There's a framework tender coming from a group of city transport authorities, and I want us in it. Their depots are getting rid of the hydraulic rams in workshop presses, lift tables and driver-training platforms. They want a heavy-load servo electric cylinder instead, about 300 a year. Bids are judged on price and on whether their own fitters can service the thing. They buy motors on another contract, so ours ships without one but ready for theirs: 110 frame, 220 mm long, 95 mm pilot, four M8 on a 130 mm circle, 19 mm shaft, holding brake, 6 N m lasting, 14 N m peak, 3,000 rpm.

It needs 350 mm of stroke and 125 mm/s with 1,200 kg on it, so 12 kN all day. The body has to be good for 20 kN both ways and survive the motor's peak. They ask for 500,000 full up-and-down cycles at 12 kN. Retracted, with the motor on, it can be 1,000 mm long and 320 mm front to back, and no more than 40 kg without the motor. The lift cradles have 30 H9 pivot bushes, 32 mm long, inner faces 165 mm apart, and everything but the pivots must pass between them. The presses bolt it at the front instead, with four M8 on 140 x 80 mm round a 90 mm opening. The load has an M27 x 2 female thread. Depots are full of grit and brake dust. Their drive wants a 24 V signal that drops out at each end of travel, and if it fails, running into the end at full speed mustn't wreck anything.

We're a small machining shop with two fitters. I can spend about €5,000 on special tooling for the whole job, and it should cost us under €2,500 to build.

The designer's answer:

**1. What the motor and the load ask for**

At 3,000 rpm the rod must do 125 mm/s, so it advances 2.5 mm for each motor turn. With an assumed 85% efficiency, 6 N m gives 6 x 2π x 0.85 / 2.5 mm = 12.8 kN; 1,200 kg needs 11.8 kN. The 14 N m peak gives 30 kN. The load cases are therefore 12 kN for life, 20 kN push and pull for the body, and 30 kN for short peaks.

**2. A 10 mm lead, with 4:1 ahead of it**

- A 5 mm lead needs only 2:1, but turns the screw 140 times a cycle. Even with the same 47.1 kN rating it would last 60 million / 140 = 430,000 cycles, short of 500,000.
- A 10 mm lead turns 70 times. Its life is (47.1 / 12)³ = 60 million turns, or 860,000 cycles.
- Taking 4:1 in the belt fails on width: with a 22-tooth small pulley the large one has 88 teeth, 224 mm across, and the cradle passes 165 mm.

So a bought 4:1 planetary reducer drives a 32 x 10 ball screw through a 1:1 belt. The screw is rolled, grade C7, because the price matters more here than ground accuracy.

**3. Motor beside the barrel**

From the bearing block's underside to the rod's tip is 801 mm. A 220 mm motor in line makes 1,021 mm before any coupling or reducer, over the limit. Folded, the cylinder is 878 mm long and the motor stands beside the barrel.

A 75-tooth 8M belt on two 40-tooth pulleys sets the axes 140 mm apart. That leaves 38.5 mm between barrel and motor adapter for a switch cable and grease access. At peak, before reducer losses, the belt pulls 14 x 4 / 0.0509 = 1,100 N; a 30 mm belt should carry about 1,200 N, but set to 550 N a span its slack side goes limp there. Rating and tension are still to be worked out with its maker.

The reducer sits on a sliding plate. A lug under it runs in a slot of the base plate, and an M6 jack screw at the rear edge draws it back to tension the belt.

**4. One steel block takes the thrust to the pivots**

Two taper roller bearings 31305 stand back to back on a 5.5 mm rib in a C45 block. The lock nut sets the preload, so there are no spacers to match by hand. Estimated life with the belt's pull is 100 million turns at 12 kN, more than the screw's.

The pivots are in one piece with the block. At 20 kN each carries 10 kN, 18.5 mm from its root: 10,000 x 18.5 / 2,637 mm³ = 70 MPa. The 38 mm shoulders see 85 MPa where their root radius begins. With root radii of 2 and 6 mm I estimate 135 MPa in the notches; C45 lasts under 195. An aluminium block would have little left for fatigue.

**5. Piston, rod and what stops them turning**

- The nut's flange is turned to 78.5 mm to pass the 80 mm bore, and bolts to a 7075 piston.
- The rod is C45 tube, 50 mm outside and 38.1 mm inside. Pinned at the pivots and at the extended tip, 1,130 mm apart, it would buckle at about 320 kN.
- The rod pushes on a web in the piston and pulls on an M48 x 1.5 thread. A dog-point screw pins it.
- At 12 kN the screw tries to turn the rod with 12 kN x 10 mm / 2π = 19 N m. A steel key in the barrel's rear wall holds it through a bronze wear block, at about 4 MPa. A guide on the host would save the key, but then every lift table would need one.
- A bronze bush guides the rod, two polyamide strips guide the piston, and an acetal ring steadies the screw's free tip inside the rod.

**6. A barrel that also works as a frame**

On trunnions the working thrust never enters the barrel. Bolted at the front, a push pulls the base away from the flange. Four M10 screws at each end of the barrel carry this, with four stainless tie rods beside it. The tie rods alone would see 5 kN / 50 mm² = 100 MPa at 20 kN.

The barrel is extruded 6063. One die gives the rough bore, switch slots, screw channels and key groove, which would otherwise be deep boring and long milling on 160 m of barrel a year.

**7. Ends of travel**

Each normally closed magnetic switch opens 1 mm past the stroke. That leaves 9 mm to a TPU buffer, and a quick stop should take 4 mm. The buffers are 16 mm long; squeezed by 6 mm, each should absorb about 135 J at some 50 kN.

**8. Keeping grit out and grease in**

Bellows cover the rod, with a wiper below them. O-rings seal both barrel ends, a sintered plug lets the barrel breathe, and a lip seal keeps bearing grease off the belt. Block and flange have outside nipples. The nut's nipple is reached through a filler hole at either end of the stroke.

**Making it, at 300 a year**

- Milled: base plate, reducer plate and front flange (6061), bearing block (C45, pivots turned, seats ground), wear block, lower stop ring.
- Turned: retainer, collar, sleeve, washers, piston, rod end, bush, tip support, upper stop ring.
- Cut from stock: rod (then threaded, ground and chromed), key, tie rods and their soft sleeves.
- Extruded, then sawn, milled and honed: barrel.
- Laser-cut and bent: belt cover, DC01.
- Bought: screw and nut, reducer and adapter, bearings, belt, pulleys, seals, bellows, switches, fasteners.

**Cables**

Each switch lead runs up or down its slot to an M8 plug clipped on the rear face. The cylinder has no other wiring.

**Assembly**

1. Press the shaft seal into the base plate.
2. Build the spindle: nut, piston, stop ring, tip support, rod, strips, magnet, wear block, thrust collar.
3. Put the upper bearing and retainer in the block, press the screw through, and add the lower bearing.
4. Set the block on its dowels; fit sleeve and lock nut and set the preload.
5. Lower the barrel, with its key, over the piston and bolt it from below.
6. Add the flange with bush, wiper, buffer and tie rods.
7. Mount the reducer, hook the belt over the flanged screw pulley, and push the plain pulley up through its loop. Tension, clamp, then fit adapter and cover.
8. Fit rod end, bellows and switches.

**Service**

For a new belt the load is first propped or taken off. The cover comes off and the old belt is slackened; then the plain pulley comes off, by two set screws. Switches lift out through windows in their slots.

**Check against the brief**

- Stroke 350 mm, speed 125 mm/s: met.
- 12 kN lasting: not shown. 12.8 kN rests on the assumed 85%, and 12 kN needs 80%; the losses must be added up, and force and heat measured over a day.
- 20 kN both ways: to be tested. The pivots hold by calculation, but their notch stresses are estimates. The piston's web is the other busy spot, about 160 MPa in push.
- 30 kN peak: pivot notches scale to about 200 MPa, under C45's yield of 305. To be tested on the whole unit, once the belt's tension is settled.
- 500,000 cycles: met for screw (860,000) and bearings as rating life; reducer, belt, bellows and everything that rubs to be tested.
- Length 878 mm of 1,000; front to back 285.5 mm of 320, over the screw heads: met as drawn. The ball screw's missing brake has 122 mm of length left; to be checked with it.
- Mass: about 33 kg estimated, which leaves 7 kg for that brake; to be weighed with it.
- Cradle: met. Pivots are 29.95 mm, and the widest other part between the bushes is the 160 mm over the shoulders, against 165.
- Press bolts (140 x 80 mm), 90 mm opening (76 mm bellows), M27 x 2 and motor face (95, 130 and 19 mm): met.
- 24 V end signals: drawn, with normally closed switches; whether the magnet trips them through the barrel's wall is to be tested.
- Grit: to be tested, once the four free M8 holes into the belt case have plugs.
- Running into the end: not shown. A motor still pushing at its peak adds 30 kN x 6 mm = 180 J, over the buffer's 135 J. Longer buffers or a lower torque limit must be worked out, then tested. Watch the retainer's 5 mm lip over the bearing, which the lower buffer lands on.
- Service by depot fitters: to be tested. The reducer's clamp screws need an angled key under the adapter, and the nut can be greased only at the ends of the stroke.
- Holding a load: missed. The screw runs back, so this rests on the customer's brake, which sits on the motor: a torn belt, or one slackened under load, lets 1,200 kg fall. Before release the screw itself needs a brake that stops and holds the load when the belt fails, which the model that follows doesn't have yet. Still to be worked out are how that brake senses a failed belt, how far the load drops before it stops, its torque (12 kN turns the screw with 19 N m, 20 kN with 32 N m), and a seat on the frame that leaves the belt within the fitters' reach.
- Build cost: not costed; priced parts and the two fitters' hours for 300 a year must be set against €2,500. Rolled screw, standard reducer, stock shapes and lock-nut preload serve it; the screw's brake adds to it.
- Tooling: not costed. The barrel's die is the main item, and needs a quote to set against €5,000.

design.py (build123d, millimetres) builds the pieces and their assembly, and ends with product, the parts list, where each made piece names the folder of its shop programs. Its other words: bodies: what moves as one, the first standing still; joins: how the copies of a body hold; joints: a tree, each at 0 in the pose drawn; holds_by: the pair that keeps a setting, or hand, or load; flexible: thin and springy; stops: copies that meet at the end of a range; couples: gears, screws, belts and cables; cables: drawn only; order: each copy with the way it comes from, and how far; show: about six seconds of the product at work; stands: false if it is held, hung or bolted down; mounted: what a wall, door or bench holds; slings: cloth or cord fast to two bodies; part_of: the larger machine; in_place: wound, tied or threaded where it sits; yearly: how many are made in a year; spec: the ratings, loads, sizes and flows of such a product; drives: what moves each axis; tools: tool points with their payload; unit: two parts of one bought reducer or screw; tolerances: datums, sizes and fits that matter, by piece. Part 1 of 2:

FILE: design.py
"""Heavy-load servo electric cylinder, size 80, 350 mm stroke: folded belt drive, planetary reducer, trunnions, front flange and bellows.

It is sold as a bare axis. The reducer's black adapter stands open, with its pilot bore and clamp hub in view, for the customer's 110-frame servo motor.
"""

import math

from build123d import *


EDGE = 0.5  # lead-in chamfer of seats, spigots and rings
STROKE = 350
THRUST = 20000  # what the body is rated for, in newtons, pushing and pulling
OVERRUN = 10  # from each end of the stroke to its stop ring
CLEAR = {4: 4.5, 5: 5.5, 6: 6.6, 8: 9, 10: 11}  # clearance holes, ISO 273
PITCH = {4: 0.7, 5: 0.8, 6: 1, 8: 1.25, 10: 1.5}  # coarse threads, ISO 261
CAP_HEAD = {5: (8.5, 4), 6: (10, 5), 8: (13, 6), 10: (16, 8)}  # head and key, ISO 4762
BUTTON_HEAD = {5: (9.5, 2.75, 3), 6: (10.5, 3.3, 4)}  # head, height and key, ISO 7380
SUNK_HEAD = {4: (8.96, 2.5), 5: (11.2, 3), 8: (17.92, 5)}  # head and key, ISO 10642

# Belt case
CASE_W, CASE_L = 140, 280
CASE_FRONT = 65  # ahead of the screw's axis
CASE_H = 77
CASE_Y = CASE_L / 2 - CASE_FRONT
SHEET, BEND_R = 1.52, 1.6
COVER_H = 76
COVER_SEAM = 0.5
COVER_PLAY, COVER_HOLE = 0.3, 6
COVER_SCREW_X, COVER_SCREW_Y, COVER_SCREW_DOWN = 35, 75, 10  # from the middle of the case, and from its top
PLATE_T = 17
PLATE_W, PLATE_L = CASE_W - 2 * (SHEET + COVER_PLAY), CASE_L - 2 * (SHEET + COVER_PLAY)
PLATE_CORNER = 2
NOTCH, NOTCH_DEEP, NOTCH_R = 15, 8, 5  # a recess in each corner of the plate
SPARE_X, SPARE_Y = 61, 131  # free M8 holes in those recesses, for a guard or a cable carrier, from the middle of the case
EDGE_TAP_DEEP = 14
SEAL_D, SEAL_W, SEAL_SEAT = 52, 7, 11.5  # shaft seal DIN 3760
NUT_WAY = 46
HUB_WAY, HUB_WAY_L = 58, 68
DOWEL_D, DOWEL_L, DOWEL_X, DOWEL_Y = 6, 16, 40, 12  # off centre, so that the block goes on one way only
DOWEL_SLIP, DOWEL_TIGHT, DOWEL_DEEP = 6.1, 5.98, 10
HEAD_BORE, HEAD_DEEP = 17.5, 11  # counterbores for M10

# Belt stage, HTD 8M
BELT_PITCH, BELT_TEETH, BELT_W = 8, 75, 30
BELT_BACK, BELT_LAND = 1.55, 0.69  # outside and inside the pitch line
BELT_TOOTH = [(0.96, 3.17), (1.77, 2.61), (2.37, 1.56), (2.9, 0)]  # half a tooth: from its middle, below the land
PULLEY_TEETH = 40
PULLEY_R = PULLEY_TEETH * BELT_PITCH / (2 * math.pi)
PULLEY_FACE, PULLEY_RIM, PULLEY_RIM_D = 34, 1.5, 108  # only the screw's pulley has flanges: the other slides out of the slack belt
PULLEY_H = PULLEY_FACE + 2 * PULLEY_RIM
PULLEY_GROOVE, PULLEY_GROOVE_DEEP = 6, 3.5
PULLEY_HUB_D, PULLEY_HUB_H, SET_SCREW_UP, SET_SCREW_L = 50, 15, 5, 10
CENTRES = (BELT_TEETH - PULLEY_TEETH) * BELT_PITCH / 2
SCREW_KEY, DRIVE_KEY = (6, 6, 28, 3.5), (8, 7, 32, 4)  # DIN 6885 A: width, height, length, depth in the shaft

# Planetary reducer and its plate
RATIO = 4
REDUCER_D, REDUCER_H = 108, 49
REDUCER_PILOT, REDUCER_PILOT_H, REDUCER_PCD, REDUCER_TAP = 70, 4, 90, 16
OUTPUT_D, OUTPUT_L, OUTPUT_COLLAR, OUTPUT_COLLAR_L = 25, 68, 35, 25.5
DRIVE_KEY_DOWN = 43
CARRIER_D, CARRIER_FROM, CARRIER_TO, SUN_D, INPUT_D = 76, 20, 44, 20, 30
ADAPTER_W, ADAPTER_DIAGONAL, ADAPTER_H = 110, 146, 57
ADAPTER_WAIST, ADAPTER_RIM = 21, 22  # heights of its round foot and its square rim
ADAPTER_ROOM, ADAPTER_FLOOR = 86, 14
ADAPTER_SCREWS, ADAPTER_PCD, ADAPTER_WELL = 6, 98, 9
ADAPTER_PILOT, ADAPTER_PILOT_H, ADAPTER_TAP = 58, 3, 14  # its bore passes over the clamp hub
MOTOR_PILOT, MOTOR_PILOT_H, MOTOR_PCD, MOTOR_SHAFT = 95, 6, 130, 19  # face of a 110-frame servo motor
HUB_D, HUB_FROM, HUB_TO = 54, 65, 83
CLAMP_WAY_TURN = 22  # the key's way to the hub passes between two of the adapter's screws
SLIDE_W, SLIDE_L, SLIDE_T, SLIDE_CORNER = 112, 124, 10, 5
SLIDE_SCREW = 46  # tightened before the adapter goes on; in service an angled key reaches them under its corners
SLIDE_TRAVEL, SLIDE_SEAT, SLIDE_WAY, SLIDE_SUNK = 8, 5, 54, 0.2
SLIDE_SEAT_D, SLIDE_SINK = REDUCER_PILOT + 0.04, SUNK_HEAD[8][0] + 2 * SLIDE_SUNK
LUG_D, LUG_H, LUG_Y, LUG_PLAY = 18, 15, 47, 0.4  # under the plate, in a slot of the base plate; the jack screw draws it back
LUG_WAY_L = LUG_Y + SLIDE_TRAVEL / 2
JACK_DOWN, JACK_HEAD_BORE, JACK_HEAD_DEEP = PLATE_T / 2, 11, 6.5  # M6, from the base plate's rear edge

# Bearing block and the screw's fixed bearings
BODY, BODY_SCREW = 93, 72  # ISO 15552 size 80
BODY_R = (BODY - BODY_SCREW) / 2
BLOCK_H = 42
TRUNNION_D, TRUNNION_SPAN, TRUNNION_EDGE = 29.95, 236, 1.5  # 30 e9
SHOULDER_D, SHOULDER_SPAN = 38, 160
SHOULDER_ROOT, TRUNNION_ROOT = 6, 2  # root radii: at the rated thrust each notch sees about 135 MPa, where C45 lasts under 195
# Two steep taper roller bearings 31305 stand back to back on a rib of the block, and the lock nut sets their preload: 2 kN, or 0.5 N m of drag.
# With the belt's pull they last 100 million turns at 12 kN and 22 million at 20 kN, 1.6 times as long as the ball screw
BEARING_D, JOURNAL, BEARING_W, BEARING_EDGE = 62, 25, 18.25, 1  # ISO 355
CUP_W, CUP_BORE, CUP_ANGLE = 13, 44.1, 28.8
CONE_W, CONE_LIP, CONE_RIB = 17, 34.5, 46
CONE_BORE = JOURNAL - 0.012  # as tight as it sits on the k5 journal
ROLLERS, ROLLER_L, ROLLER_FROM_APEX, ROLLER_ANGLE = 14, 12, 47, 4.3
RIB_BORE, RIB_T, RIB_WAY = 50, BLOCK_H - 2 * BEARING_W, 2.5  # grease comes through it between the bearings
RING_BORE = JOURNAL + 0.04
COLLAR_D, COLLAR_T = 38, 6
SLEEVE_D, SLEEVE_L, SLEEVE_NOSE, SLEEVE_LEAD = 35, 17, 33, 3
LOCK_NUT_D, LOCK_NUT_T = 38, 12
O_RING, O_CORD, O_DEEP = 83, 2, 1.6
O_GROOVE_IN, O_GROOVE_OUT = O_RING - 0.4, O_RING + 2 * O_CORD + 1
BLOCK_GROOVE_IN = 78  # wider in the steel block, for a stouter cutter
RETAINER_T, RETAINER_PILOT, RETAINER_BORE = 6, 4, 39  # it centres the barrel, covers the upper bearing and meets the lower stop ring
RETAINER_PILOT_D, RETAINER_ROOM, RETAINER_GAP = BEARING_D - 0.04, 59, 1  # clear of the rollers and their cage
RETAINER_PCD, RETAINER_TAP = 69, 10
RETAINER_SPREAD = 12  # its screws stand in pairs, so many degrees beside the trunnions' axis, clear of the walls that carry the thrust round the bore
GREASE_WAY, GREASE_TAP, GREASE_DRILL = 5, 8, 11  # drill, and depths of thread and drill, for M6 nipples

# Stop rings: buffers of polyurethane, 55 Shore D, with room to bulge. Squeezed by 6, each takes 135 J at about 50 kN: 1200 kg at full speed with no braking
STOP_D, STOP_L = 72, 16
LOWER_STOP_BORE, STOP_GRIP = 40, 12.92  # the lower one rides under the nut, pushed over the heads of its screws and bonded to its flange
UPPER_STOP_BORE, STOP_SEAT, STOP_PLAY = 57, 5, 0.1
BEAD, BEAD_H, BEAD_GROOVE, BEAD_GROOVE_W = 0.7, 1.8, 0.9, 2  # the upper one's bead and the groove that it snaps into, on the diameter over the seat

# Barrel and guide key
BORE, BORE_LEAD = 80, 1  # honed to H8
SPIGOT_D = BORE - 0.1
BARREL_L = 532
BARREL_CORE, BARREL_TAP = 8.5, 25  # extruded screw channels, tapped M10
SLOT_X, SLOT_MOUTH, SLOT_LIP = 27, 5.3, 1.4  # T-slots for cylinder switches
SLOT_W, SLOT_DEEP, SLOT_R = 6.5, 4.8, 0.4
KEY_W, KEY_T, KEY_R, KEY_L, KEY_LEAD = 12.7, 7.938, 0.4, 500, 3  # drawn key steel
KEY_SEAT_W, KEY_BACK = 13, BORE / 2 + 1  # it lies in an extruded groove, which sets it straight and takes the screw's torque
KEY_FACE = KEY_BACK - KEY_T
KEY_UP, KEY_SCREWS, KEY_PITCH, KEY_WAY = 7, 4, 156, 6.5
BREATHER_X, BREATHER_UP = 15, 10.5  # below the piston's travel
WINDOW_W, WINDOW_L, WINDOW_DEEP, WINDOW_FROM_CLIP = 7, 34, 2, 110  # where a switch lifts out of its slot

# Ball screw 32 x 10, piston and rod
SCREW_D, LEAD, THREAD_L = 32, 10, 490
JOURNAL_L, LOCK_THREAD_L, DRIVE_END_D, DRIVE_END_L = 78.5, 17, 20, 36
TIP_L, END_TAP = 20, 20
NUT_D, NUT_L, NUT_FLANGE_D, NUT_FLANGE_T, NUT_FLATS, NUT_PCD = 50, 90, 78.5, 12, 62, 65  # DIN 69051 form B, flange turned down
NUT_ANGLES = [0, 45, 135, 180, 225, 315]
NUT_NIPPLE_Y, NUT_NIPPLE_ROOM = 29, 12  # a notch in its rear flat keeps the flush nipple clear of the guide key
PISTON_D, PISTON_L, PISTON_BORE, PISTON_BORE_L = 79, 111, 50.04, 79
PISTON_WEB, PISTON_WEB_BORE, PISTON_TAP = 4, 40, 25
ROD_SEAT = PISTON_BORE_L + PISTON_WEB
WEB_ROOT = 1.2  # radius round the rod's seat, where the web takes the push
RELIEF_W, RELIEF_OVER = 3, 0.6  # run-out of the fine threads
REGISTER_L = 11  # a plain bore above the thread centres the rod by its ground face
LOCK_UP, LOCK_L, DOG_D, DOG_L, DOG_HOLE = 106, 10, 4, 3, 4.2  # a set screw in the keyway pins the rod; its hole is drilled through the piston once the thread is tight
STRIP_W, STRIP_T, STRIP_GROOVE, STRIP_UP = 10, 1.5, 76.9, (30, 98)  # the strips lie in grease on the floors of their grooves; the bore shuts them in, and the key keeps them from turning
MAGNET_W, MAGNET_T, MAGNET_GROOVE, MAGNET_UP = 6, 4, 70, 88
KEYWAY_W, KEYWAY_FLOOR = 14, 32.5
WEAR_W, WEAR_L, WEAR_FLOOR, WEAR_TOP, WEAR_UP, WEAR_R = 24, 36, 27.5, 37.5, 64, 3.5  # the pocket's sizes
WEAR_PLAY, WEAR_LEAD = 0.12, 1
ROD_D, ROD_BORE, ROD_L = 50, 38.1, 583
ROD_FACE = 46  # both ends are chamfered down to this; the lower one clears the radius round its seat
ROD_GROUND = ROD_D - 0.08  # with 0.02 of chrome a side it is 50 f7
ROD_FLATS, ROD_FLATS_L, ROD_FLATS_R, ROD_FLATS_DOWN = 46, 18, 10, 66  # for a spanner, under the bellows; they never reach the wiper
ROD_THREAD, FINE, ROD_THREAD_L = 48, 1.5, 20  # M48 x 1.5, with thread lock
ROD_TAP, ROD_TAP_PITCH, ROD_TAP_L = 40, 2, 48  # M40 x 2, whose core is the tube's bore, with thread lock
ROD_VENT, ROD_VENT_UP = 3, 31  # the hollow rod breathes into the barrel; the holes stop short of the bush
SUPPORT_D, SUPPORT_BORE, SUPPORT_L, SUPPORT_VENT, SUPPORT_VENT_R = 37.5, 24.9, 19.6, 6.35, 20
END_WASHER_D, END_WASHER_T = 32, 6
ROD_END_IN, ROD_END_COLLAR = 44, 14  # the collar hands the push to the rod's face and carries the bellows' cuff
HEX_AF, HEX_H = 36, 11
STUD_D, STUD_PITCH, STUD_L, STUD_EDGE, STUD_RELIEF = 27, 2, 24, 1.5, 3  # M27 x 2, as on ISO 15552 cylinders
ROD_END_NECK, STUD_NECK = 37, 24  # thread reliefs

# Front flange and tie rods
FLANGE_W, FLANGE_L, FLANGE_T, FLANGE_CORNER = 155, 95, 25, 4
MOUNT_X, TIE_X, TIE_Y = 70, 55, 40
BOSS_D, BOSS_H, NECK_D, NECK_H = 74, 5, 68, 7
SPIGOT_L = 6
BUSH_D, BUSH_L, BUSH_BORE, BUSH_TIGHT = 58, 28, 50.07, 0.08  # pressing closes its bore by 0.03 to 0.07, which leaves the rod 0.03 to 0.12 of play
BUSH_WAIST, BUSH_GROOVE, BUSH_GROOVE_DEEP, BUSH_HOLE = 8, 4, 0.8, 3  # grease ways
GLAND_BORE, WIPER_D, WIPER_H = 50.6, 60, 7
GLAND_TOP = FLANGE_T + BOSS_H + NECK_H
FLANGE_NIPPLE_UP = STOP_SEAT - SPIGOT_L + BUSH_L / 2
TIE_D, TIE_PITCH = 9.525, 25.4 / 16  # the nearest drawn bar to 10, with its own thread, 3/8-16 UNC, cut on its ends
TIE_NUT_AF, TIE_NUT_H, TIE_NUT_FLANGE, TIE_NUT_RIM = 14.29, 8.8, 19, 1.5
TIE_L, TIE_THREAD, TIE_SUNK = 623, 24, 5
TIE_SLEEVE_D, TIE_SLEEVE_BORE, TIE_SLEEVE_L, TIE_SLEEVE_Z = 15.875, 9, 35, 150

# Bellows and its bands
BELLOWS_D, PACKED_ROOT, OPEN_ROOT, CLOTH, FOLD_WALL = 76, 56, 60, 1.2, 2
FOLDS = [(h, PACKED_ROOT) for h in [3.2] * 19 + [4.5] * 7] + [(h, OPEN_ROOT) for h in (9, 10, 11, 12)]  # from the foot up: the lower folds lie packed under the upper ones
CUFF_LOW, CUFF_TOP, FLARE_D, FLARE_H = 8.5, 11, 62, 5
CLAMP_W, CLAMP_T, CLAMP_TURN = 9, 0.7, -20
BAND_W, BAND_T = 4.8, 1.3

# Limit switches and their plugs, all on the rear face
SWITCH_L, SWITCH_SCREW, SWITCH_PLAY, LEAD_D = 24, 8, 0.2, 2.6
# A switch is slid until it trips 1 past the stroke's end, with the magnet still 9 away. That leaves 9 to the stop ring;
# lowering the rated load at full speed, the drive's quick stop takes 4, its delay included
SWITCH_PAST = 10
PLUG_D, PLUG_GRIP, PLUG_BOOT, PLUG_THREAD = 9, 20, 10, 9
CLIP_W, CLIP_T, CLIP_LINER, CLIP_RIM, CLIP_BEND, CLIP_GAP = 12, 0.8, 1.5, 1.2, 1.5, 0.2
CLIP_HOLE, CLIP_REACH, CLIP_END, CLIP_RUN, CLIP_ARC = 5.3, 13, 19, 5, 283
CLIP_SCREW_X, CLIP_TAP, CLIP_Z = 19, 9, 440
PLUG_X, PLUG_OUT = CLIP_SCREW_X + CLIP_REACH, PLUG_D / 2 + CLIP_LINER + CLIP_T

# Heights above the floor
Z_PULLEY = 9.5
Z_PLATE = CASE_H - PLATE_T
Z_COVER_SCREW = CASE_H - COVER_SCREW_DOWN
Z_REDUCER = CASE_H + SLIDE_T
Z_RIB = CASE_H + BLOCK_H / 2
Z_BARREL = CASE_H + BLOCK_H
Z_RETAINER_TOP = Z_BARREL + RETAINER_T
Z_SCREW = Z_BARREL + COLLAR_T
Z_FLANGE = Z_BARREL + BARREL_L
Z_NUT = Z_RETAINER_TOP + STOP_L + OVERRUN  # underside of the nut, retracted
Z_PISTON = Z_NUT + NUT_FLANGE_T
Z_FILLERS = [Z_NUT + NUT_FLANGE_T / 2 + z for z in (0, STROKE)]  # a needle nozzle reaches the nut's nipple at either end of the stroke, an elbowed one beside the motor
Z_ROD_END = Z_PISTON + ROD_SEAT + ROD_L
Z_TIP = Z_ROD_END + ROD_END_COLLAR + HEX_H + STUD_L
Z_BELLOWS = Z_FLANGE + FLANGE_T + BOSS_H
Z_CUFF = Z_ROD_END + 2 * EDGE
Z_MAGNET = Z_PISTON + MAGNET_UP + MAGNET_W / 2
Z_SWITCHES = (Z_MAGNET - SWITCH_PAST, Z_MAGNET + STROKE + SWITCH_PAST)
Z_WINDOWS = (CLIP_Z - WINDOW_FROM_CLIP, CLIP_Z + WINDOW_FROM_CLIP)

LOW = (Align.CENTER, Align.CENTER, Align.MIN)
HIGH = (Align.CENTER, Align.CENTER, Align.MAX)


def corners(x, y, middle=0):
    return [(-x, middle - y), (x, middle - y), (x, middle + y), (-x, middle + y)]


def on_circle(d, angles):
    return [(d / 2 * math.cos(math.radians(a)), d / 2 * math.sin(math.radians(a))) for a in angles]


# Hole patterns
BODY_HOLES = corners(BODY_SCREW / 2, BODY_SCREW / 2)
TIE_HOLES = corners(TIE_X, TIE_Y)
MOUNT_HOLES = corners(MOUNT_X, TIE_Y)
SPARE_HOLES = corners(SPARE_X, SPARE_Y, CASE_Y)
SLIDE_HOLES = corners(SLIDE_SCREW, SLIDE_SCREW, CENTRES)
DOWEL_HOLES = [(-DOWEL_X, DOWEL_Y), (DOWEL_X, DOWEL_Y)]
REDUCER_HOLES = on_circle(REDUCER_PCD, range(45, 360, 90))
MOTOR_HOLES = on_circle(MOTOR_PCD, range(45, 360, 90))
ADAPTER_HOLES = on_circle(ADAPTER_PCD, range(0, 360, 360 // ADAPTER_SCREWS))
RETAINER_HOLES = on_circle(RETAINER_PCD, [end + side * RETAINER_SPREAD for end in (0, 180) for side in (-1, 1)])
NUT_HOLES = on_circle(NUT_PCD, NUT_ANGLES)
SUPPORT_VENTS = on_circle(2 * SUPPORT_VENT_R, range(0, 360, 120))
KEY_HOLES = [KEY_L / 2 + (k - (KEY_SCREWS - 1) / 2) * KEY_PITCH for k in range(KEY_SCREWS)]


def cover_screws(width, length):
    """Place and outward direction of the eight cover screws on a case of that size."""
    ends = [((x, CASE_Y + s * length / 2), (0, s, 0)) for s in (-1, 1) for x in (-COVER_SCREW_X, COVER_SCREW_X)]
    return ends + [((s * width / 2, CASE_Y + y), (s, 0, 0)) for s in (-1, 1) for y in (-COVER_SCREW_Y, COVER_SCREW_Y)]


def facing(at, way):
    return Plane(origin=at, z_dir=way).location


def chamfered(points):
    """A chain of (diameter, z) or (diameter, z, chamfer) corners, with the chamfers cut."""
    chain = []
    for k, (d, z, *size) in enumerate(points):
        if not size:
            chain.append((d, z))
            continue
        for other in (points[k - 1], points[(k + 1) % len(points)]):
            share = size[0] / math.hypot((other[0] - d) / 2, other[1] - z)
            chain.append((d + (other[0] - d) * share, z + (other[1] - z) * share))
    return chain


def half_section(*points):
    """The sketch of a turned piece, to be revolved about Z."""
    with BuildSketch(Plane.XZ) as sketch:
        with BuildLine():
            Polyline(*[(d / 2, z) for d, z in chamfered(points)], close=True)
        make_face()
    return sketch.sketch


def ring_section(bore, d, length, edge=EDGE):
    return half_section((bore, 0, edge), (d, 0, edge), (d, length, edge), (bore, length, edge))


def drilled(d, depth):
    """A blind hole below the current locations, ending in the drill's point."""
    Cylinder(d / 2, depth, align=HIGH, mode=Mode.SUBTRACT)
    with Locations((0, 0, -depth)):
        Cone(0, d / 2, 0.3 * d, align=HIGH, mode=Mode.SUBTRACT)


def tapped(d, depth):
    """A blind thread below the current locations: the tap stops 2 pitches short of the drill."""
    Cylinder(d / 2, depth - 2 * PITCH[d], align=HIGH, mode=Mode.SUBTRACT)
    drilled(round(d - PITCH[d] + 0.01, 1), depth)


def lead_in(d, size=EDGE):
    """The chamfer at the mouth of a bore below the current locations."""
    Cone(d / 2, d / 2 + size, size, align=HIGH, mode=Mode.SUBTRACT)


# Made pieces


def make_belt_cover():
    outer = BEND_R + SHEET
    with BuildPart() as cover:
        for plane, span, run in ((Plane.XZ.offset(-CASE_Y), CASE_W, CASE_L), (Plane.YZ.shift_origin((0, CASE_Y, 0)), CASE_L, CASE_W)):
            with BuildSketch(plane) as channel:  # floor and two walls
                Rectangle(span, COVER_H, align=(Align.CENTER, Align.MIN))
                fillet(channel.vertices().group_by(Axis.Y)[0], outer)
                with Locations((0, SHEET)):
                    RectangleRounded(span - 2 * SHEET, 2 * COVER_H, BEND_R, align=(Align.CENTER, Align.MIN), mode=Mode.SUBTRACT)
            extrude(amount=run / 2 - outer, both=True)
        for side in (-1, 1):  # the walls run on above the bends and close the corners
            with Locations((0, CASE_Y + side * (CASE_L - SHEET) / 2, outer + SHEET)):
                Box(CASE_W, SHEET, COVER_H - outer - SHEET, align=LOW)
            with Locations((side * (CASE_W - SHEET) / 2, CASE_Y, outer + SHEET)):
                Box(SHEET, CASE_L - 2 * (SHEET + COVER_SEAM), COVER_H - outer - SHEET, align=LOW)
        with Locations(*[facing((*at, Z_COVER_SCREW), way) for at, way in cover_screws(CASE_W, CASE_L)]):
            Cylinder(COVER_HOLE / 2, 2 * SHEET, align=HIGH, mode=Mode.SUBTRACT)
    return cover.part


def make_base_plate():
    with BuildPart() as plate:
        with BuildSketch() as outline:
            with Locations((0, CASE_Y)):
                Rectangle(PLATE_W, PLATE_L)
            chamfer(outline.vertices(), PLATE_CORNER)
            Circle(NUT_WAY / 2, mode=Mode.SUBTRACT)
            with Locations((0, CENTRES)):
                SlotOverall(HUB_WAY_L, HUB_WAY, rotation=90, mode=Mode.SUBTRACT)
            with Locations((0, CENTRES + LUG_WAY_L / 2)):
                SlotCenterToCenter(LUG_WAY_L, LUG_D + LUG_PLAY, rotation=90, mode=Mode.SUBTRACT)
        extrude(amount=PLATE_T)
        top = Plane.XY.offset(PLATE_T)
        with BuildSketch(top):
            with Locations(*corners(PLATE_W / 2, PLATE_L / 2, CASE_Y)):
                RectangleRounded(2 * NOTCH, 2 * NOTCH, NOTCH_R)
        extrude(amount=-NOTCH_DEEP, mode=Mode.SUBTRACT)
        with Locations(top):
            Cylinder(SEAL_D / 2, SEAL_SEAT, align=HIGH, mode=Mode.SUBTRACT)
            lead_in(SEAL_D)
            with Locations(*TIE_HOLES):
                Hole(CLEAR[10] / 2)
            with Locations(*SLIDE_HOLES, *SPARE_HOLES):
                Hole(8 / 2)
            with Locations(*DOWEL_HOLES):
                Hole(DOWEL_SLIP / 2)
                lead_in(DOWEL_SLIP)
        with Locations(*[facing((x, y, 0), (0, 0, -1)) for x, y in BODY_HOLES]):
            CounterBoreHole(CLEAR[10] / 2, HEAD_BORE / 2, HEAD_DEEP)
        with Locations(*[facing((*at, PLATE_T - COVER_SCREW_DOWN), way) for at, way in cover_screws(PLATE_W, PLATE_L)]):
            tapped(5, EDGE_TAP_DEEP)
        with Locations(facing((0, CASE_Y + PLATE_L / 2, PLATE_T - JACK_DOWN), (0, 1, 0))):
            CounterBoreHole(CLEAR[6] / 2, JACK_HEAD_BORE / 2, JACK_HEAD_DEEP, LUG_Y)
    return plate.part


def make_reducer_plate():
    with BuildPart() as plate:
        with BuildSketch() as outline:
            Rectangle(SLIDE_W, SLIDE_L)
            chamfer(outline.vertices(), SLIDE_CORNER)
            Circle(SLIDE_WAY / 2, mode=Mode.SUBTRACT)
            with Locations(*corners(SLIDE_SCREW, SLIDE_SCREW)):  # it slides to tension the belt
                SlotCenterToCenter(SLIDE_TRAVEL, CLEAR[8], rotation=90, mode=Mode.SUBTRACT)
        extrude(amount=SLIDE_T)
        with Locations((0, 0, SLIDE_T)):
            Cylinder(SLIDE_SEAT_D / 2, SLIDE_SEAT, align=HIGH, mode=Mode.SUBTRACT)
            lead_in(SLIDE_SEAT_D)
        with Locations(*[facing((x, y, 0), (0, 0, -1)) for x, y in REDUCER_HOLES]):
            CounterSinkHole(CLEAR[8] / 2, SLIDE_SINK / 2, counter_sink_angle=90)
        with BuildSketch():
            with Locations((0, LUG_Y)):
                Circle(LUG_D / 2)
        extrude(amount=-LUG_H)
        chamfer(plate.faces().sort_by(Axis.Z)[0].edges(), EDGE)
        with Locations(facing((0, LUG_Y, -JACK_DOWN), (0, 1, 0))):
            Hole(6 / 2)
    return plate.part


def make_bearing_block():
    middle = BLOCK_H / 2
    with BuildPart() as block:
        with BuildSketch():
            RectangleRounded(BODY, BODY, BODY_R)
        extrude(amount=BLOCK_H)
        for side in (-1, 1):  # trunnions, in one piece with the block
            with BuildSketch(Plane((0, 0, middle), x_dir=(side, 0, 0), z_dir=(0, 0, side))):
                Polygon(*[(x, d / 2) for d, x in chamfered([(0, BODY / 2), (SHOULDER_D, BODY / 2), (SHOULDER_D, SHOULDER_SPAN / 2, EDGE), (TRUNNION_D, SHOULDER_SPAN / 2),
                                                            (TRUNNION_D, TRUNNION_SPAN / 2, TRUNNION_EDGE), (0, TRUNNION_SPAN / 2)])][::-1], align=None)
                for x, d, root in ((BODY / 2, SHOULDER_D, SHOULDER_ROOT), (SHOULDER_SPAN / 2, TRUNNION_D, TRUNNION_ROOT)):
                    with Locations((x + root, d / 2 + root)):
                        Rectangle(root, root, align=(Align.MAX, Align.MAX))
                        Circle(root, mode=Mode.SUBTRACT)
            revolve(axis=Axis((0, 0, middle), (1, 0, 0)))
        Box(TRUNNION_SPAN + 2, BODY + 2, BLOCK_H, align=LOW, mode=Mode.INTERSECT)  # the shoulders' radii run out in the block's faces
        Hole(RIB_BORE / 2)
        with Locations((0, 0, BLOCK_H), facing((0, 0, 0), (0, 0, -1))):
            Cylinder(BEARING_D / 2, BEARING_W, align=HIGH, mode=Mode.SUBTRACT)
            lead_in(BEARING_D)
        revolve(half_section((BLOCK_GROOVE_IN, BLOCK_H - O_DEEP), (O_GROOVE_OUT, BLOCK_H - O_DEEP), (O_GROOVE_OUT, BLOCK_H), (BLOCK_GROOVE_IN, BLOCK_H)), Axis.Z, mode=Mode.SUBTRACT)
        with Locations(*BODY_HOLES):
            Hole(CLEAR[10] / 2)
        with Locations(*[(x, y, BLOCK_H) for x, y in RETAINER_HOLES]):
            tapped(4, RETAINER_TAP)
        with Locations(*[facing((x, y, 0), (0, 0, -1)) for x, y in DOWEL_HOLES]):
            drilled(DOWEL_TIGHT, DOWEL_DEEP)
        with Locations(facing((0, -BODY / 2, middle), (0, -1, 0))):
            Cylinder(6 / 2, GREASE_TAP, align=HIGH, mode=Mode.SUBTRACT)
            drilled(GREASE_WAY, GREASE_DRILL)
            Cylinder(RIB_WAY / 2, BODY / 2, align=HIGH, mode=Mode.SUBTRACT)
    return block.part


def make_retainer():
    with BuildPart() as retainer:
        revolve(half_section((RETAINER_ROOM, -RETAINER_PILOT), (RETAINER_PILOT_D, -RETAINER_PILOT, EDGE), (RETAINER_PILOT_D, 0), (SPIGOT_D, 0, EDGE), (SPIGOT_D, RETAINER_T, EDGE),
                             (RETAINER_BORE, RETAINER_T, EDGE), (RETAINER_BORE, RETAINER_GAP), (RETAINER_ROOM, RETAINER_GAP)), Axis.Z)
        with Locations(*[(x, y, RETAINER_T) for x, y in RETAINER_HOLES]):
            CounterSinkHole(CLEAR[4] / 2, SUNK_HEAD[4][0] / 2, counter_sink_angle=90)
    return retainer.part


def make_thrust_collar():
    with BuildPart() as collar:
        revolve(ring_section(RING_BORE, COLLAR_D, COLLAR_T), Axis.Z)
    return collar.part


def make_seal_sleeve():
    with BuildPart() as sleeve:
        revolve(half_section((RING_BORE, 0, EDGE), (SLEEVE_NOSE, 0), (SLEEVE_D, SLEEVE_LEAD), (SLEEVE_D, SLEEVE_L - SLEEVE_LEAD), (SLEEVE_NOSE, SLEEVE_L), (RING_BORE, SLEEVE_L, EDGE)), Axis.Z)
    return sleeve.part


def make_end_washer():
    with BuildPart() as washer:
        revolve(half_section((CLEAR[8], 0), (END_WASHER_D, 0, EDGE), (END_WASHER_D, END_WASHER_T, EDGE), (CLEAR[8], END_WASHER_T, (SUNK_HEAD[8][0] - CLEAR[8]) / 2)), Axis.Z)
    return washer.part


def barrel_section(bore=BORE):
    with BuildSketch() as slot:
        Rectangle(SLOT_MOUTH, 2 * SLOT_DEEP)
        with Locations((0, -(SLOT_LIP + SLOT_DEEP) / 2)):
            RectangleRounded(SLOT_W, SLOT_DEEP - SLOT_LIP, SLOT_R)
    with BuildSketch() as section:
        RectangleRounded(BODY, BODY, BODY_R)
        Circle(bore / 2, mode=Mode.SUBTRACT)
        RectangleRounded(KEY_SEAT_W, KEY_BACK, SLOT_R, align=(Align.CENTER, Align.MIN), mode=Mode.SUBTRACT)
        with Locations(*BODY_HOLES):
            Circle(BARREL_CORE / 2, mode=Mode.SUBTRACT)
        with PolarLocations(0, 4):
            with Locations((-SLOT_X, BODY / 2), (SLOT_X, BODY / 2)):
                add(slot.sketch, mode=Mode.SUBTRACT)
    return section.sketch


def make_barrel():
    rear = (0, 1, 0)
    with BuildPart() as barrel:
        extrude(barrel_section(), BARREL_L)
        with Locations((0, 0, BARREL_L), facing((0, 0, 0), (0, 0, -1))):
            lead_in(BORE, BORE_LEAD)
        with Locations(*[(x, y, z) for x, y in BODY_HOLES for z in (0, BARREL_L - BARREL_TAP)]):
            Cylinder(10 / 2, BARREL_TAP, align=LOW, mode=Mode.SUBTRACT)
        with Locations(*[facing((0, BODY / 2, KEY_UP + z), rear) for z in KEY_HOLES]):
            CounterSinkHole(CLEAR[5] / 2, SUNK_HEAD[5][0] / 2, BODY / 4, 90)
        with Locations(*[facing((x, BODY / 2, CLIP_Z - Z_BARREL), rear) for x in (-CLIP_SCREW_X, CLIP_SCREW_X)]):
            tapped(5, CLIP_TAP)
        with Locations(*[facing((0, BODY / 2, z - Z_BARREL), rear) for z in Z_FILLERS]):
            Cylinder(6 / 2, BODY / 4, align=HIGH, mode=Mode.SUBTRACT)
        with BuildSketch(Plane.XZ.offset(-BODY / 2)):
            with Locations(*[(x, z - Z_BARREL) for x, z in zip((-SLOT_X, SLOT_X), Z_WINDOWS)]):
                SlotOverall(WINDOW_L, WINDOW_W, rotation=90)
        extrude(amount=WINDOW_DEEP, mode=Mode.SUBTRACT)
        with Locations(facing((BREATHER_X, BODY / 2, BREATHER_UP), rear)):
            Cylinder(8 / 2, BODY / 4, align=HIGH, mode=Mode.SUBTRACT)
    return barrel.part


def make_guide_key():
    with BuildPart() as key:
        with BuildSketch():
            with Locations((0, KEY_FACE + KEY_T / 2)):
                RectangleRounded(KEY_W, KEY_T, KEY_R)
        extrude(amount=KEY_L)
        with BuildSketch(Plane.XZ):  # noses, which find the piston's keyway
            with Locations(*corners(KEY_W / 2, KEY_L / 2, KEY_L / 2)):
                RegularPolygon(KEY_LEAD, 4)
        extrude(amount=-BORE, mode=Mode.SUBTRACT)
        with Locations(*[facing((0, KEY_FACE, z), (0, -1, 0)) for z in KEY_HOLES]):
            Hole(5 / 2)
        with Locations(*[facing((0, KEY_FACE, z - Z_BARREL - KEY_UP), (0, -1, 0)) for z in Z_FILLERS]):
            Hole(KEY_WAY / 2)
    return key.part


def make_piston():
    with BuildPart() as piston:
        revolve(half_section((PISTON_BORE, 0, EDGE), (PISTON_D, 0, EDGE), (PISTON_D, PISTON_L, EDGE), (ROD_D, PISTON_L, EDGE), (ROD_D, PISTON_L - REGISTER_L), (ROD_THREAD, PISTON_L - REGISTER_L), (ROD_THREAD, ROD_SEAT + RELIEF_W),
                             (ROD_THREAD + RELIEF_OVER, ROD_SEAT + RELIEF_W), (ROD_THREAD + RELIEF_OVER, ROD_SEAT), (PISTON_WEB_BORE, ROD_SEAT), (PISTON_WEB_BORE, PISTON_BORE_L), (PISTON_BORE, PISTON_BORE_L)), Axis.Z)
        fillet(piston.edges().filter_by(GeomType.CIRCLE).filter_by_position(Axis.Z, ROD_SEAT - EDGE, ROD_SEAT + EDGE).sort_by(SortBy.RADIUS)[-1], WEB_ROOT)
        for up, width, d in [*[(z, STRIP_W, STRIP_GROOVE) for z in STRIP_UP], (MAGNET_UP, MAGNET_W, MAGNET_GROOVE)]:
            revolve(half_section((d, up), (BORE, up), (BORE, up + width), (d, up + width)), Axis.Z, mode=Mode.SUBTRACT)
        with Locations((0, KEYWAY_FLOOR, 0)):
            Box(KEYWAY_W, BORE, PISTON_L, align=(Align.CENTER, Align.MIN, Align.MIN), mode=Mode.SUBTRACT)
        with BuildSketch(Plane.XZ.offset(-WEAR_FLOOR)):
            with Locations((0, WEAR_UP)):
                RectangleRounded(WEAR_W, WEAR_L, WEAR_R)
        extrude(amount=-BORE / 2, mode=Mode.SUBTRACT)
        with Locations(*[facing((x, y, 0), (0, 0, -1)) for x, y in NUT_HOLES]):
            tapped(8, PISTON_TAP)
        with Locations(facing((0, KEYWAY_FLOOR, LOCK_UP), (0, 1, 0))):
            Hole(6 / 2, KEYWAY_FLOOR)
    return piston.part


def make_wear_block():
    with BuildPart() as block:
        with BuildSketch():
            RectangleRounded(WEAR_W - WEAR_PLAY, WEAR_L - WEAR_PLAY, WEAR_R + EDGE)
        extrude(amount=WEAR_TOP - WEAR_FLOOR)
        with Locations((0, 0, KEYWAY_FLOOR - WEAR_FLOOR)):
            Box(KEY_W + WEAR_PLAY, WEAR_L, WEAR_TOP, align=LOW, mode=Mode.SUBTRACT)
        with BuildSketch(Plane.XY.offset(KEYWAY_FLOOR - WEAR_FLOOR)):  # lead-ins for the key
            with Locations(*corners((KEY_W + WEAR_PLAY) / 2, (WEAR_L - WEAR_PLAY) / 2)):
                RegularPolygon(WEAR_LEAD, 4)
        extrude(amount=WEAR_TOP, mode=Mode.SUBTRACT)
    return block.part


def make_rod():
    with BuildPart() as rod:
        revolve(half_section((ROD_BORE, 0), (ROD_THREAD, 0, (ROD_THREAD - ROD_FACE) / 2), (ROD_THREAD, ROD_THREAD_L), (ROD_GROUND, ROD_THREAD_L), (ROD_GROUND, ROD_L, (ROD_GROUND - ROD_FACE) / 2),
                             (ROD_TAP, ROD_L), (ROD_TAP, ROD_L - ROD_TAP_L), (ROD_BORE, ROD_L - ROD_TAP_L)), Axis.Z)
        with BuildSketch(Plane.XZ):
            with Locations(*[(side * (ROD_FLATS + ROD_D) / 2, ROD_L - ROD_FLATS_DOWN) for side in (-1, 1)]):
                RectangleRounded(ROD_D, ROD_FLATS_L + 2 * ROD_FLATS_R, ROD_FLATS_R)
        extrude(amount=ROD_D, both=True, mode=Mode.SUBTRACT)
        with Locations(facing((0, 0, ROD_VENT_UP), (1, 0, 0))):
            Hole(ROD_VENT / 2)
        with Locations(facing((0, ROD_D / 2, LOCK_UP - ROD_SEAT), (0, 1, 0))):
            drilled(DOG_HOLE, DOG_L + 0.3)
    return rod.part


def make_rod_end():
    foot = ROD_END_COLLAR + HEX_H
    with BuildPart() as end:
        revolve(half_section((0, -ROD_END_IN), (ROD_TAP, -ROD_END_IN, STUD_EDGE), (ROD_TAP, -RELIEF_W), (ROD_END_NECK, -RELIEF_W), (ROD_END_NECK, 0), (ROD_D, 0, EDGE), (ROD_D, ROD_END_COLLAR), (0, ROD_END_COLLAR)), Axis.Z)
        with BuildSketch(Plane.XY.offset(ROD_END_COLLAR)):
            RegularPolygon(HEX_AF / 2, 6, major_radius=False)
        extrude(amount=HEX_H)
        revolve(half_section((0, foot), (STUD_NECK, foot), (STUD_NECK, foot + STUD_RELIEF), (STUD_D, foot + STUD_RELIEF), (STUD_D, foot + STUD_L, STUD_EDGE), (0, foot + STUD_L)), Axis.Z)
    return end.part


def make_tip_support():
    with BuildPart() as support:
        revolve(ring_section(SUPPORT_BORE, SUPPORT_D, SUPPORT_L), Axis.Z)
        with Locations(*SUPPORT_VENTS):  # air and grease pass it
            Hole(SUPPORT_VENT / 2)
    return support.part


def make_front_flange():
    seat = STOP_SEAT - SPIGOT_L
    with BuildPart() as flange:
        with BuildSketch() as outline:
            Rectangle(FLANGE_W, FLANGE_L)
            chamfer(outline.vertices(), FLANGE_CORNER)
        extrude(amount=FLANGE_T)
        revolve(half_section((0, -SPIGOT_L), (SPIGOT_D, -SPIGOT_L, 2 * EDGE), (SPIGOT_D, 0), (BOSS_D, 0), (BOSS_D, FLANGE_T + BOSS_H), (NECK_D, FLANGE_T + BOSS_H),
                             (NECK_D, GLAND_TOP, EDGE), (0, GLAND_TOP)), Axis.Z)
        revolve(half_section((0, -SPIGOT_L), (STOP_D + 2 * EDGE, -SPIGOT_L), (STOP_D, EDGE - SPIGOT_L), (STOP_D, seat), (BUSH_D, seat, EDGE), (BUSH_D, seat + BUSH_L),
                             (GLAND_BORE, seat + BUSH_L), (GLAND_BORE, GLAND_TOP), (0, GLAND_TOP)), Axis.Z, mode=Mode.SUBTRACT)
        with Locations((0, 0, seat)):
            Cylinder((STOP_D + BEAD_GROOVE) / 2, BEAD_GROOVE_W, align=HIGH, mode=Mode.SUBTRACT)
        with Locations((0, 0, GLAND_TOP)):
            Cylinder(WIPER_D / 2, WIPER_H, align=HIGH, mode=Mode.SUBTRACT)
            lead_in(WIPER_D)
        revolve(half_section((O_GROOVE_IN, 0), (O_GROOVE_OUT, 0), (O_GROOVE_OUT, O_DEEP), (O_GROOVE_IN, O_DEEP)), Axis.Z, mode=Mode.SUBTRACT)
        with Locations(Plane.XY.offset(FLANGE_T)):
            with Locations(*BODY_HOLES):
                CounterBoreHole(CLEAR[10] / 2, HEAD_BORE / 2, HEAD_DEEP)
            with Locations(*TIE_HOLES):
                CounterSinkHole(TIE_D / 2, TIE_D / 2 + EDGE, counter_sink_angle=90)
            with Locations(*MOUNT_HOLES):
                CounterSinkHole(CLEAR[8] / 2, CLEAR[8] / 2 + EDGE, counter_sink_angle=90)
        with Locations(facing((0, FLANGE_L / 2, FLANGE_NIPPLE_UP), (0, 1, 0))):
            Cylinder(6 / 2, GREASE_TAP, align=HIGH, mode=Mode.SUBTRACT)
            Cylinder(GREASE_WAY / 2, FLANGE_L / 2, align=HIGH, mode=Mode.SUBTRACT)
    return flange.part


def make_rod_bush():
    d, middle = BUSH_D + BUSH_TIGHT, BUSH_L / 2
    with BuildPart() as bush:
        revolve(ring_section(BUSH_BORE, d, BUSH_L), Axis.Z)
        for inner, outer, width in ((d - 2 * BUSH_GROOVE_DEEP, BORE, BUSH_WAIST), (0, BUSH_BORE + 2 * BUSH_GROOVE_DEEP, BUSH_GROOVE)):
            revolve(half_section((inner, middle - width / 2), (outer, middle - width / 2), (outer, middle + width / 2), (inner, middle + width / 2)), Axis.Z, mode=Mode.SUBTRACT)
        with Locations(facing((0, 0, middle), (0, 1, 0))):
            Cylinder(BUSH_HOLE / 2, BORE, mode=Mode.SUBTRACT)
    return bush.part


def make_lower_stop_ring():
    with BuildPart() as ring:
        with BuildSketch():
            Circle(STOP_D / 2)
            Rectangle(BORE, NUT_FLATS, mode=Mode.INTERSECT)
            Circle(LOWER_STOP_BORE / 2, mode=Mode.SUBTRACT)
            with Locations(*NUT_HOLES):
                Circle(STOP_GRIP / 2, mode=Mode.SUBTRACT)
        extrude(amount=STOP_L)
    return ring.part


def make_upper_stop_ring():
    d = STOP_D - STOP_PLAY
    with BuildPart() as ring:
        revolve(half_section((UPPER_STOP_BORE, 0, EDGE), (STOP_D + BEAD, 0, EDGE), (STOP_D + BEAD, BEAD_H), (d, BEAD_H), (d, STOP_L, EDGE), (UPPER_STOP_BORE, STOP_L, EDGE)), Axis.Z)
    return ring.part


def make_tie_rod():
    with BuildPart() as rod:
        Cylinder(TIE_D / 2, TIE_L, align=LOW)
        chamfer(rod.edges().group_by(Axis.Z)[0] + rod.edges().group_by(Axis.Z)[-1], EDGE)
    return rod.part


def make_tie_rod_sleeve():
    with BuildPart() as sleeve:
        Cylinder(TIE_SLEEVE_D / 2, TIE_SLEEVE_L, align=LOW)
        Hole(TIE_SLEEVE_BORE / 2)
    return sleeve.part


# Bought units


def key_seat(key, shaft, z):
    """The sketch of a parallel key on the floor of its seat, on the +x side of a shaft."""
    with BuildSketch(Plane.YZ.offset(shaft / 2 - key[3])) as seat:
        with Locations((0, z)):
            SlotOverall(key[2], key[0], rotation=90)
    return seat.sketch


def make_key(key):
    with BuildPart() as part:
        with BuildSketch():
            SlotOverall(key[2], key[0])
        extrude(amount=key[1])
        chamfer(part.faces().sort_by(Axis.Z)[0].edges() + part.faces().sort_by(Axis.Z)[-1].edges(), 0.3)
    return part.part


def make_ball_screw():
    end = -JOURNAL_L - DRIVE_END_L
    with BuildPart() as screw:  # the ball track is left at its major diameter
        revolve(half_section((0, end), (DRIVE_END_D, end, EDGE), (DRIVE_END_D, -JOURNAL_L), (JOURNAL, -JOURNAL_L, 0.3), (JOURNAL, 0), (SCREW_D, 0, EDGE), (SCREW_D, THREAD_L, EDGE),
                             (JOURNAL, THREAD_L), (JOURNAL, THREAD_L + TIP_L, EDGE), (0, THREAD_L + TIP_L)), Axis.Z)
        extrude(key_seat(SCREW_KEY, DRIVE_END_D, end + DRIVE_END_L / 2), SCREW_KEY[1], mode=Mode.SUBTRACT)
        with Locations(facing((0, 0, end), (0, 0, -1)), (0, 0, THREAD_L + TIP_L)):
            tapped(8, END_TAP)
    return screw.part


def make_ball_nut():
    with BuildPart() as nut:
        with BuildSketch():
            Circle(NUT_FLANGE_D / 2)
            Rectangle(BORE, NUT_FLATS, mode=Mode.INTERSECT)
            with Locations(*NUT_HOLES):
                Circle(CLEAR[8] / 2, mode=Mode.SUBTRACT)
        extrude(amount=NUT_FLANGE_T)
        Cylinder(NUT_D / 2, NUT_L, align=LOW)
        chamfer(nut.edges().sort_by(Axis.Z)[-1], 0.8)
        Hole(SCREW_D / 2 + 0.03)
        with Locations(facing((0, NUT_NIPPLE_Y, NUT_FLANGE_T / 2), (0, 1, 0))):  # its oil hole
            Box(NUT_NIPPLE_ROOM, NUT_NIPPLE_ROOM, NUT_FLATS, align=LOW, mode=Mode.SUBTRACT)
            Cylinder(6 / 2, GREASE_TAP, align=HIGH, mode=Mode.SUBTRACT)
            Cylinder(GREASE_WAY / 2, NUT_FLATS / 2, align=HIGH, mode=Mode.SUBTRACT)
        with Locations((0, 0, 0), (0, 0, NUT_L)):  # seats of its wipers
            Cylinder((SCREW_D + NUT_D) / 4, 2, mode=Mode.SUBTRACT)
    return nut.part


def make_bearing_inner_ring():
    apex = -CUP_BORE / 2 / math.tan(math.radians(CUP_ANGLE))
    taper, race = math.tan(math.radians(ROLLER_ANGLE)), math.radians(CUP_ANGLE - 2 * ROLLER_ANGLE)
    small, large = [(2 * s * math.sin(race) + 0.2, apex + s * math.cos(race)) for s in (ROLLER_FROM_APEX - 0.3, ROLLER_FROM_APEX + ROLLER_L + 0.5)]
    front = BEARING_W - CONE_W
    with BuildPart() as ring:  # the cone with its rollers, without their cage
        revolve(half_section((CONE_BORE, front, EDGE), (CONE_LIP, front), (CONE_LIP, small[1] - EDGE), small, large, (CONE_RIB, large[1] - EDGE), (CONE_RIB, BEARING_W), (CONE_BORE, BEARING_W, BEARING_EDGE)), Axis.Z)
        with PolarLocations(0, ROLLERS):
            with Locations(Location((0, 0, apex), (0, CUP_ANGLE - ROLLER_ANGLE, 0)) * Location((0, 0, ROLLER_FROM_APEX))):
                Cone(ROLLER_FROM_APEX * taper, (ROLLER_FROM_APEX + ROLLER_L) * taper, ROLLER_L, align=LOW)
    return ring.part


def make_bearing_outer_ring():
    bore = CUP_BORE + 0.08
    with BuildPart() as ring:  # the cup, with its back on z = 0
        revolve(half_section((bore, 0), (BEARING_D, 0, BEARING_EDGE), (BEARING_D, CUP_W), (bore + 2 * CUP_W * math.tan(math.radians(CUP_ANGLE)), CUP_W)), Axis.Z)
    return ring.part


def make_lock_nut():
    with BuildPart() as nut:
        revolve(ring_section(JOURNAL, LOCK_NUT_D, LOCK_NUT_T), Axis.Z)
        with PolarLocations(LOCK_NUT_D / 2, 4):
            Box(4, 5, LOCK_NUT_T, align=LOW, mode=Mode.SUBTRACT)
    return nut.part


def make_pulley(bore, key, hub=0, rim=0):
    with BuildPart() as pulley:
        with BuildSketch():
            Circle(PULLEY_R - BELT_LAND)
            with PolarLocations(PULLEY_R - BELT_LAND, PULLEY_TEETH):
                SlotOverall(2 * PULLEY_GROOVE_DEEP, PULLEY_GROOVE, mode=Mode.SUBTRACT)
        extrude(amount=PULLEY_H)
        if rim:
            with Locations((0, 0, 0), (0, 0, PULLEY_H - rim)):
                Cylinder(PULLEY_RIM_D / 2, rim, align=LOW)
        if hub:
            Cylinder(PULLEY_HUB_D / 2, PULLEY_H + hub, align=LOW)
            with Locations(*[facing((0, 0, PULLEY_H + SET_SCREW_UP), way) for way in ((1, 0, 0), (0, 1, 0))]):
                Cylinder(6 / 2, PULLEY_HUB_D, align=LOW, mode=Mode.SUBTRACT)
        with Locations((0, 0, PULLEY_H + hub)):
            CounterSinkHole(bore / 2 + 0.01, bore / 2 + EDGE, counter_sink_angle=90)
        Box(bore / 2 + key[1] - key[3] + 0.2, key[0] + 0.02, PULLEY_H + hub, align=(Align.MIN, Align.CENTER, Align.MIN), mode=Mode.SUBTRACT)
    return pulley.part


def along_belt(s, out):
    """The point that lies s along the pitch line from the screw pulley's +x side, and that far outside it."""
    half = BELT_TEETH * BELT_PITCH / 2
    s %= 2 * half
    if s >= half:
        x, y = along_belt(s - half, out)
        return -x, CENTRES - y
    turn = max(s - CENTRES, 0) / PULLEY_R
    return (PULLEY_R + out) * math.cos(turn), min(s, CENTRES) + (PULLEY_R + out) * math.sin(turn)


def make_belt():
    tooth = [(-u, depth) for u, depth in BELT_TOOTH[::-1]] + BELT_TOOTH
    with BuildPart() as belt:
        with BuildSketch():
            with Locations((0, CENTRES / 2)):
                SlotCenterToCenter(CENTRES, 2 * (PULLEY_R + BELT_BACK), rotation=90)
            Polygon(*[along_belt(k * BELT_PITCH + u, -BELT_LAND - depth) for k in range(BELT_TEETH) for u, depth in tooth], align=None, mode=Mode.SUBTRACT)
        extrude(amount=BELT_W / 2, both=True)
    return belt.part


def make_reducer_housing():
    with BuildPart() as housing:
        revolve(half_section((OUTPUT_COLLAR + 0.1, -REDUCER_PILOT_H), (REDUCER_PILOT, -REDUCER_PILOT_H, EDGE), (REDUCER_PILOT, 0), (REDUCER_D, 0, EDGE), (REDUCER_D, REDUCER_H, EDGE),
                             (ADAPTER_PILOT - 0.04, REDUCER_H), (ADAPTER_PILOT - 0.04, REDUCER_H + ADAPTER_PILOT_H, EDGE), (INPUT_D + 0.1, REDUCER_H + ADAPTER_PILOT_H),
                             (INPUT_D + 0.1, CARRIER_TO + 0.1), (CARRIER_D + 1, CARRIER_TO + 0.1), (CARRIER_D + 1, CARRIER_FROM - 0.1), (OUTPUT_COLLAR + 0.1, CARRIER_FROM - 0.1)), Axis.Z)
        with Locations(*[facing((x, y, 0), (0, 0, -1)) for x, y in REDUCER_HOLES]):
            tapped(8, REDUCER_TAP)
        with Locations(*[(x, y, REDUCER_H) for x, y in ADAPTER_HOLES]):
            tapped(5, ADAPTER_TAP)
    return housing.part

def make_reducer_adapter():
    with BuildPart() as adapter:
        revolve(half_section((ADAPTER_PILOT, 0, EDGE), (REDUCER_D, 0), (REDUCER_D, ADAPTER_WAIST), (ADAPTER_DIAGONAL, ADAPTER_H - ADAPTER_RIM), (ADAPTER_DIAGONAL, ADAPTER_H, EDGE), (MOTOR_PILOT, ADAPTER_H, EDGE),
                             (MOTOR_PILOT, ADAPTER_H - MOTOR_PILOT_H), (ADAPTER_ROOM, ADAPTER_H - MOTOR_PILOT_H), (ADAPTER_ROOM, ADAPTER_FLOOR), (ADAPTER_PILOT, ADAPTER_FLOOR)), Axis.Z)
        Box(ADAPTER_W, ADAPTER_W, ADAPTER_H, align=LOW, mode=Mode.INTERSECT)
        with Locations(*MOTOR_HOLES):
            Hole(8 / 2)
        with Locations(*[(x, y, ADAPTER_H) for x, y in ADAPTER_HOLES]):
            CounterBoreHole(CLEAR[5] / 2, ADAPTER_WELL / 2, ADAPTER_RIM)
        with PolarLocations(0, 1, start_angle=CLAMP_WAY_TURN):  # way for the clamp screw's key
            with Locations(facing((HUB_D / 3, 0, (HUB_FROM + HUB_TO) / 2 - REDUCER_H), (0, 1, 0))):
                Cylinder(4, ADAPTER_W, align=LOW, mode=Mode.SUBTRACT)
    return adapter.part


def make_reducer_output():
    with BuildPart() as shaft:  # shaft and planet carrier
        revolve(half_section((0, -OUTPUT_L), (OUTPUT_D, -OUTPUT_L, EDGE), (OUTPUT_D, -OUTPUT_COLLAR_L), (OUTPUT_COLLAR, -OUTPUT_COLLAR_L, EDGE), (OUTPUT_COLLAR, CARRIER_FROM), (CARRIER_D, CARRIER_FROM),
                             (CARRIER_D, CARRIER_TO), (SUN_D + 0.4, CARRIER_TO), (SUN_D + 0.4, CARRIER_FROM + 4), (0, CARRIER_FROM + 4)), Axis.Z)
        extrude(key_seat(DRIVE_KEY, OUTPUT_D, -DRIVE_KEY_DOWN), DRIVE_KEY[1], mode=Mode.SUBTRACT)
    return shaft.part


def make_reducer_input():
    with BuildPart() as shaft:  # sun and slit clamp hub for the motor's shaft
        revolve(half_section((0, CARRIER_FROM + 5), (SUN_D, CARRIER_FROM + 5), (SUN_D, CARRIER_TO + 0.2), (INPUT_D, CARRIER_TO + 0.2), (INPUT_D, HUB_FROM), (HUB_D, HUB_FROM), (HUB_D, HUB_TO, 1),
                             (INPUT_D, HUB_TO), (INPUT_D, HUB_TO + 2), (MOTOR_SHAFT, HUB_TO + 2, EDGE), (MOTOR_SHAFT, CARRIER_TO + 3), (0, CARRIER_TO + 3)), Axis.Z)
        with Locations((0, 0, HUB_FROM)):
            Box(HUB_D, 2, HUB_TO, align=(Align.MIN, Align.CENTER, Align.MIN), mode=Mode.SUBTRACT)
        with Locations(facing((HUB_D / 3, 8, (HUB_FROM + HUB_TO) / 2), (0, 1, 0))):  # the clamp screw
            Cylinder(5.5, HUB_D, align=LOW, mode=Mode.SUBTRACT)
            Cylinder(5, 6, align=LOW)
            Cylinder(3, 16, align=HIGH)
    return shaft.part


def make_bellows():
    outside, z = [], CUFF_LOW
    for fold, root in FOLDS:
        outside += [(BELLOWS_D, z + 0.38 * fold), (BELLOWS_D, z + 0.62 * fold), (root, z + fold)]
        z += fold
    foot, top = NECK_D + 2 * CLOTH, Z_CUFF - Z_BELLOWS
    inside = [(d - 2 * FOLD_WALL, h) for d, h in outside[::-1]]
    with BuildPart() as bellows:
        revolve(half_section((NECK_D, 0), (foot, 0), (foot, CUFF_LOW), *outside, (ROD_D + 3 * CLOTH, top), (ROD_D + CLOTH, top), *inside, (NECK_D, CUFF_LOW + 0.3)), Axis.Z)
    return bellows.part


def make_bellows_cuff():
    cuff = ROD_D + 2 * CLOTH
    with BuildPart() as end:  # the sewn-on end that travels with the rod, its hem flared by the clamp
        revolve(half_section((ROD_D, 0), (cuff, 0), (cuff, CUFF_TOP), (FLARE_D, CUFF_TOP + FLARE_H), (FLARE_D - 2 * CLOTH, CUFF_TOP + FLARE_H + EDGE), (ROD_D, CUFF_TOP + EDGE)), Axis.Z)
    return end.part


def make_worm_clamp():
    r = ROD_D / 2 + CLOTH
    with BuildPart() as clamp:
        Cylinder(r + CLAMP_T, CLAMP_W)
        with Locations((-r - 1, 0, 0)):  # saddle, housing and worm screw
            Box(4, 12, CLAMP_W + 1)
        with Locations(facing((-r - 3.8, 0, 0), (0, 1, 0))):
            Cylinder(3.4, 14)
        with BuildSketch(Plane((-r - 3.8, 7, 0), z_dir=(0, 1, 0))):
            RegularPolygon(3, 6, major_radius=False)
        extrude(amount=5)
        Hole(r)
        with PolarLocations(r + CLAMP_T, 12, start_angle=245, angular_range=66):  # the worm's teeth in the band
            Box(CLAMP_T, 1.1, CLAMP_W / 2, mode=Mode.SUBTRACT)
    return clamp.part


def make_bellows_band():
    r = NECK_D / 2 + CLOTH
    with BuildPart() as band:
        Cylinder(r + BAND_T, BAND_W)
        with Locations((0, r + 2.5, 0)):
            Box(8, 5, BAND_W + 2)
        Hole(r)
    return band.part


def make_open_ring(bore, thickness, width):
    """A strip laid round the piston, with a gap for the guide key."""
    with BuildPart() as ring:
        with BuildSketch():
            Circle(bore / 2 + thickness)
            Circle(bore / 2, mode=Mode.SUBTRACT)
            Rectangle(KEYWAY_W + 3, BORE, align=(Align.CENTER, Align.MIN), mode=Mode.SUBTRACT)
        extrude(amount=width / 2, both=True)
    return ring.part


def make_wiper():
    w, h = WIPER_D - ROD_D, WIPER_H
    with BuildPart() as wiper:
        revolve(half_section(*[(ROD_D + a * w, b * h) for a, b in ((0.25, 0), (0.92, 0), (1, 0.08), (1, 1), (0.45, 1), (0.2, 1.4), (-0.06, 1.4), (-0.06, 1.25), (0.25, 0.7))]), Axis.Z)
    return wiper.part


def make_shaft_seal():
    w, h = SEAL_D - SLEEVE_D, SEAL_W
    with BuildPart() as seal:
        revolve(half_section(*[(SLEEVE_D + a * w, b * h) for a, b in ((0.93, 0), (1, 0.1), (1, 0.9), (0.93, 1), (0.72, 1), (0.72, 0.28), (0.25, 0.28), (0.21, 0.42), (0.33, 0.6), (0.3, 0.88), (0.19, 0.95), (0, 0.72), (0.17, 0.28), (0.18, 0))]), Axis.Z)
    return seal.part


def make_o_ring():
    with BuildPart() as ring:
        Torus((O_RING + O_CORD) / 2, O_CORD / 2)
    return ring.part


def make_grease_nipple():
    with BuildPart() as nipple:  # DIN 71412 A
        revolve(half_section((2.5, -5.5), (6, -5.5, 0.6), (6, 3), (4.9, 4.4), (4.9, 5.8), (6.5, 6.8), (6.5, 7.9), (3.2, 10.5), (2, 10.5), (2, 10), (0, 10), (0, 3), (2.5, 3)), Axis.Z)
        with BuildSketch():
            RegularPolygon(3.5, 6, major_radius=False, rotation=30)
            Circle(2, mode=Mode.SUBTRACT)
        extrude(amount=3)
        with Locations((0, 0, 9.6)):  # the ball that closes it
            Sphere(0.9)
    return nipple.part


def make_flush_nipple():
    with BuildPart() as nipple:  # DIN 3405 A: a funnel for the nozzle's point, closed by a ball
        with BuildSketch():
            RegularPolygon(3.5, 6, major_radius=False)
        extrude(amount=3)
        revolve(half_section((0, -6), (6, -6, 0.6), (6, 0), (0, 0)), Axis.Z)
        with Locations((0, 0, 3)):
            CounterSinkHole(1, 3, counter_sink_angle=90)
        with Locations((0, 0, 0.2)):
            Sphere(1.2)
    return nipple.part
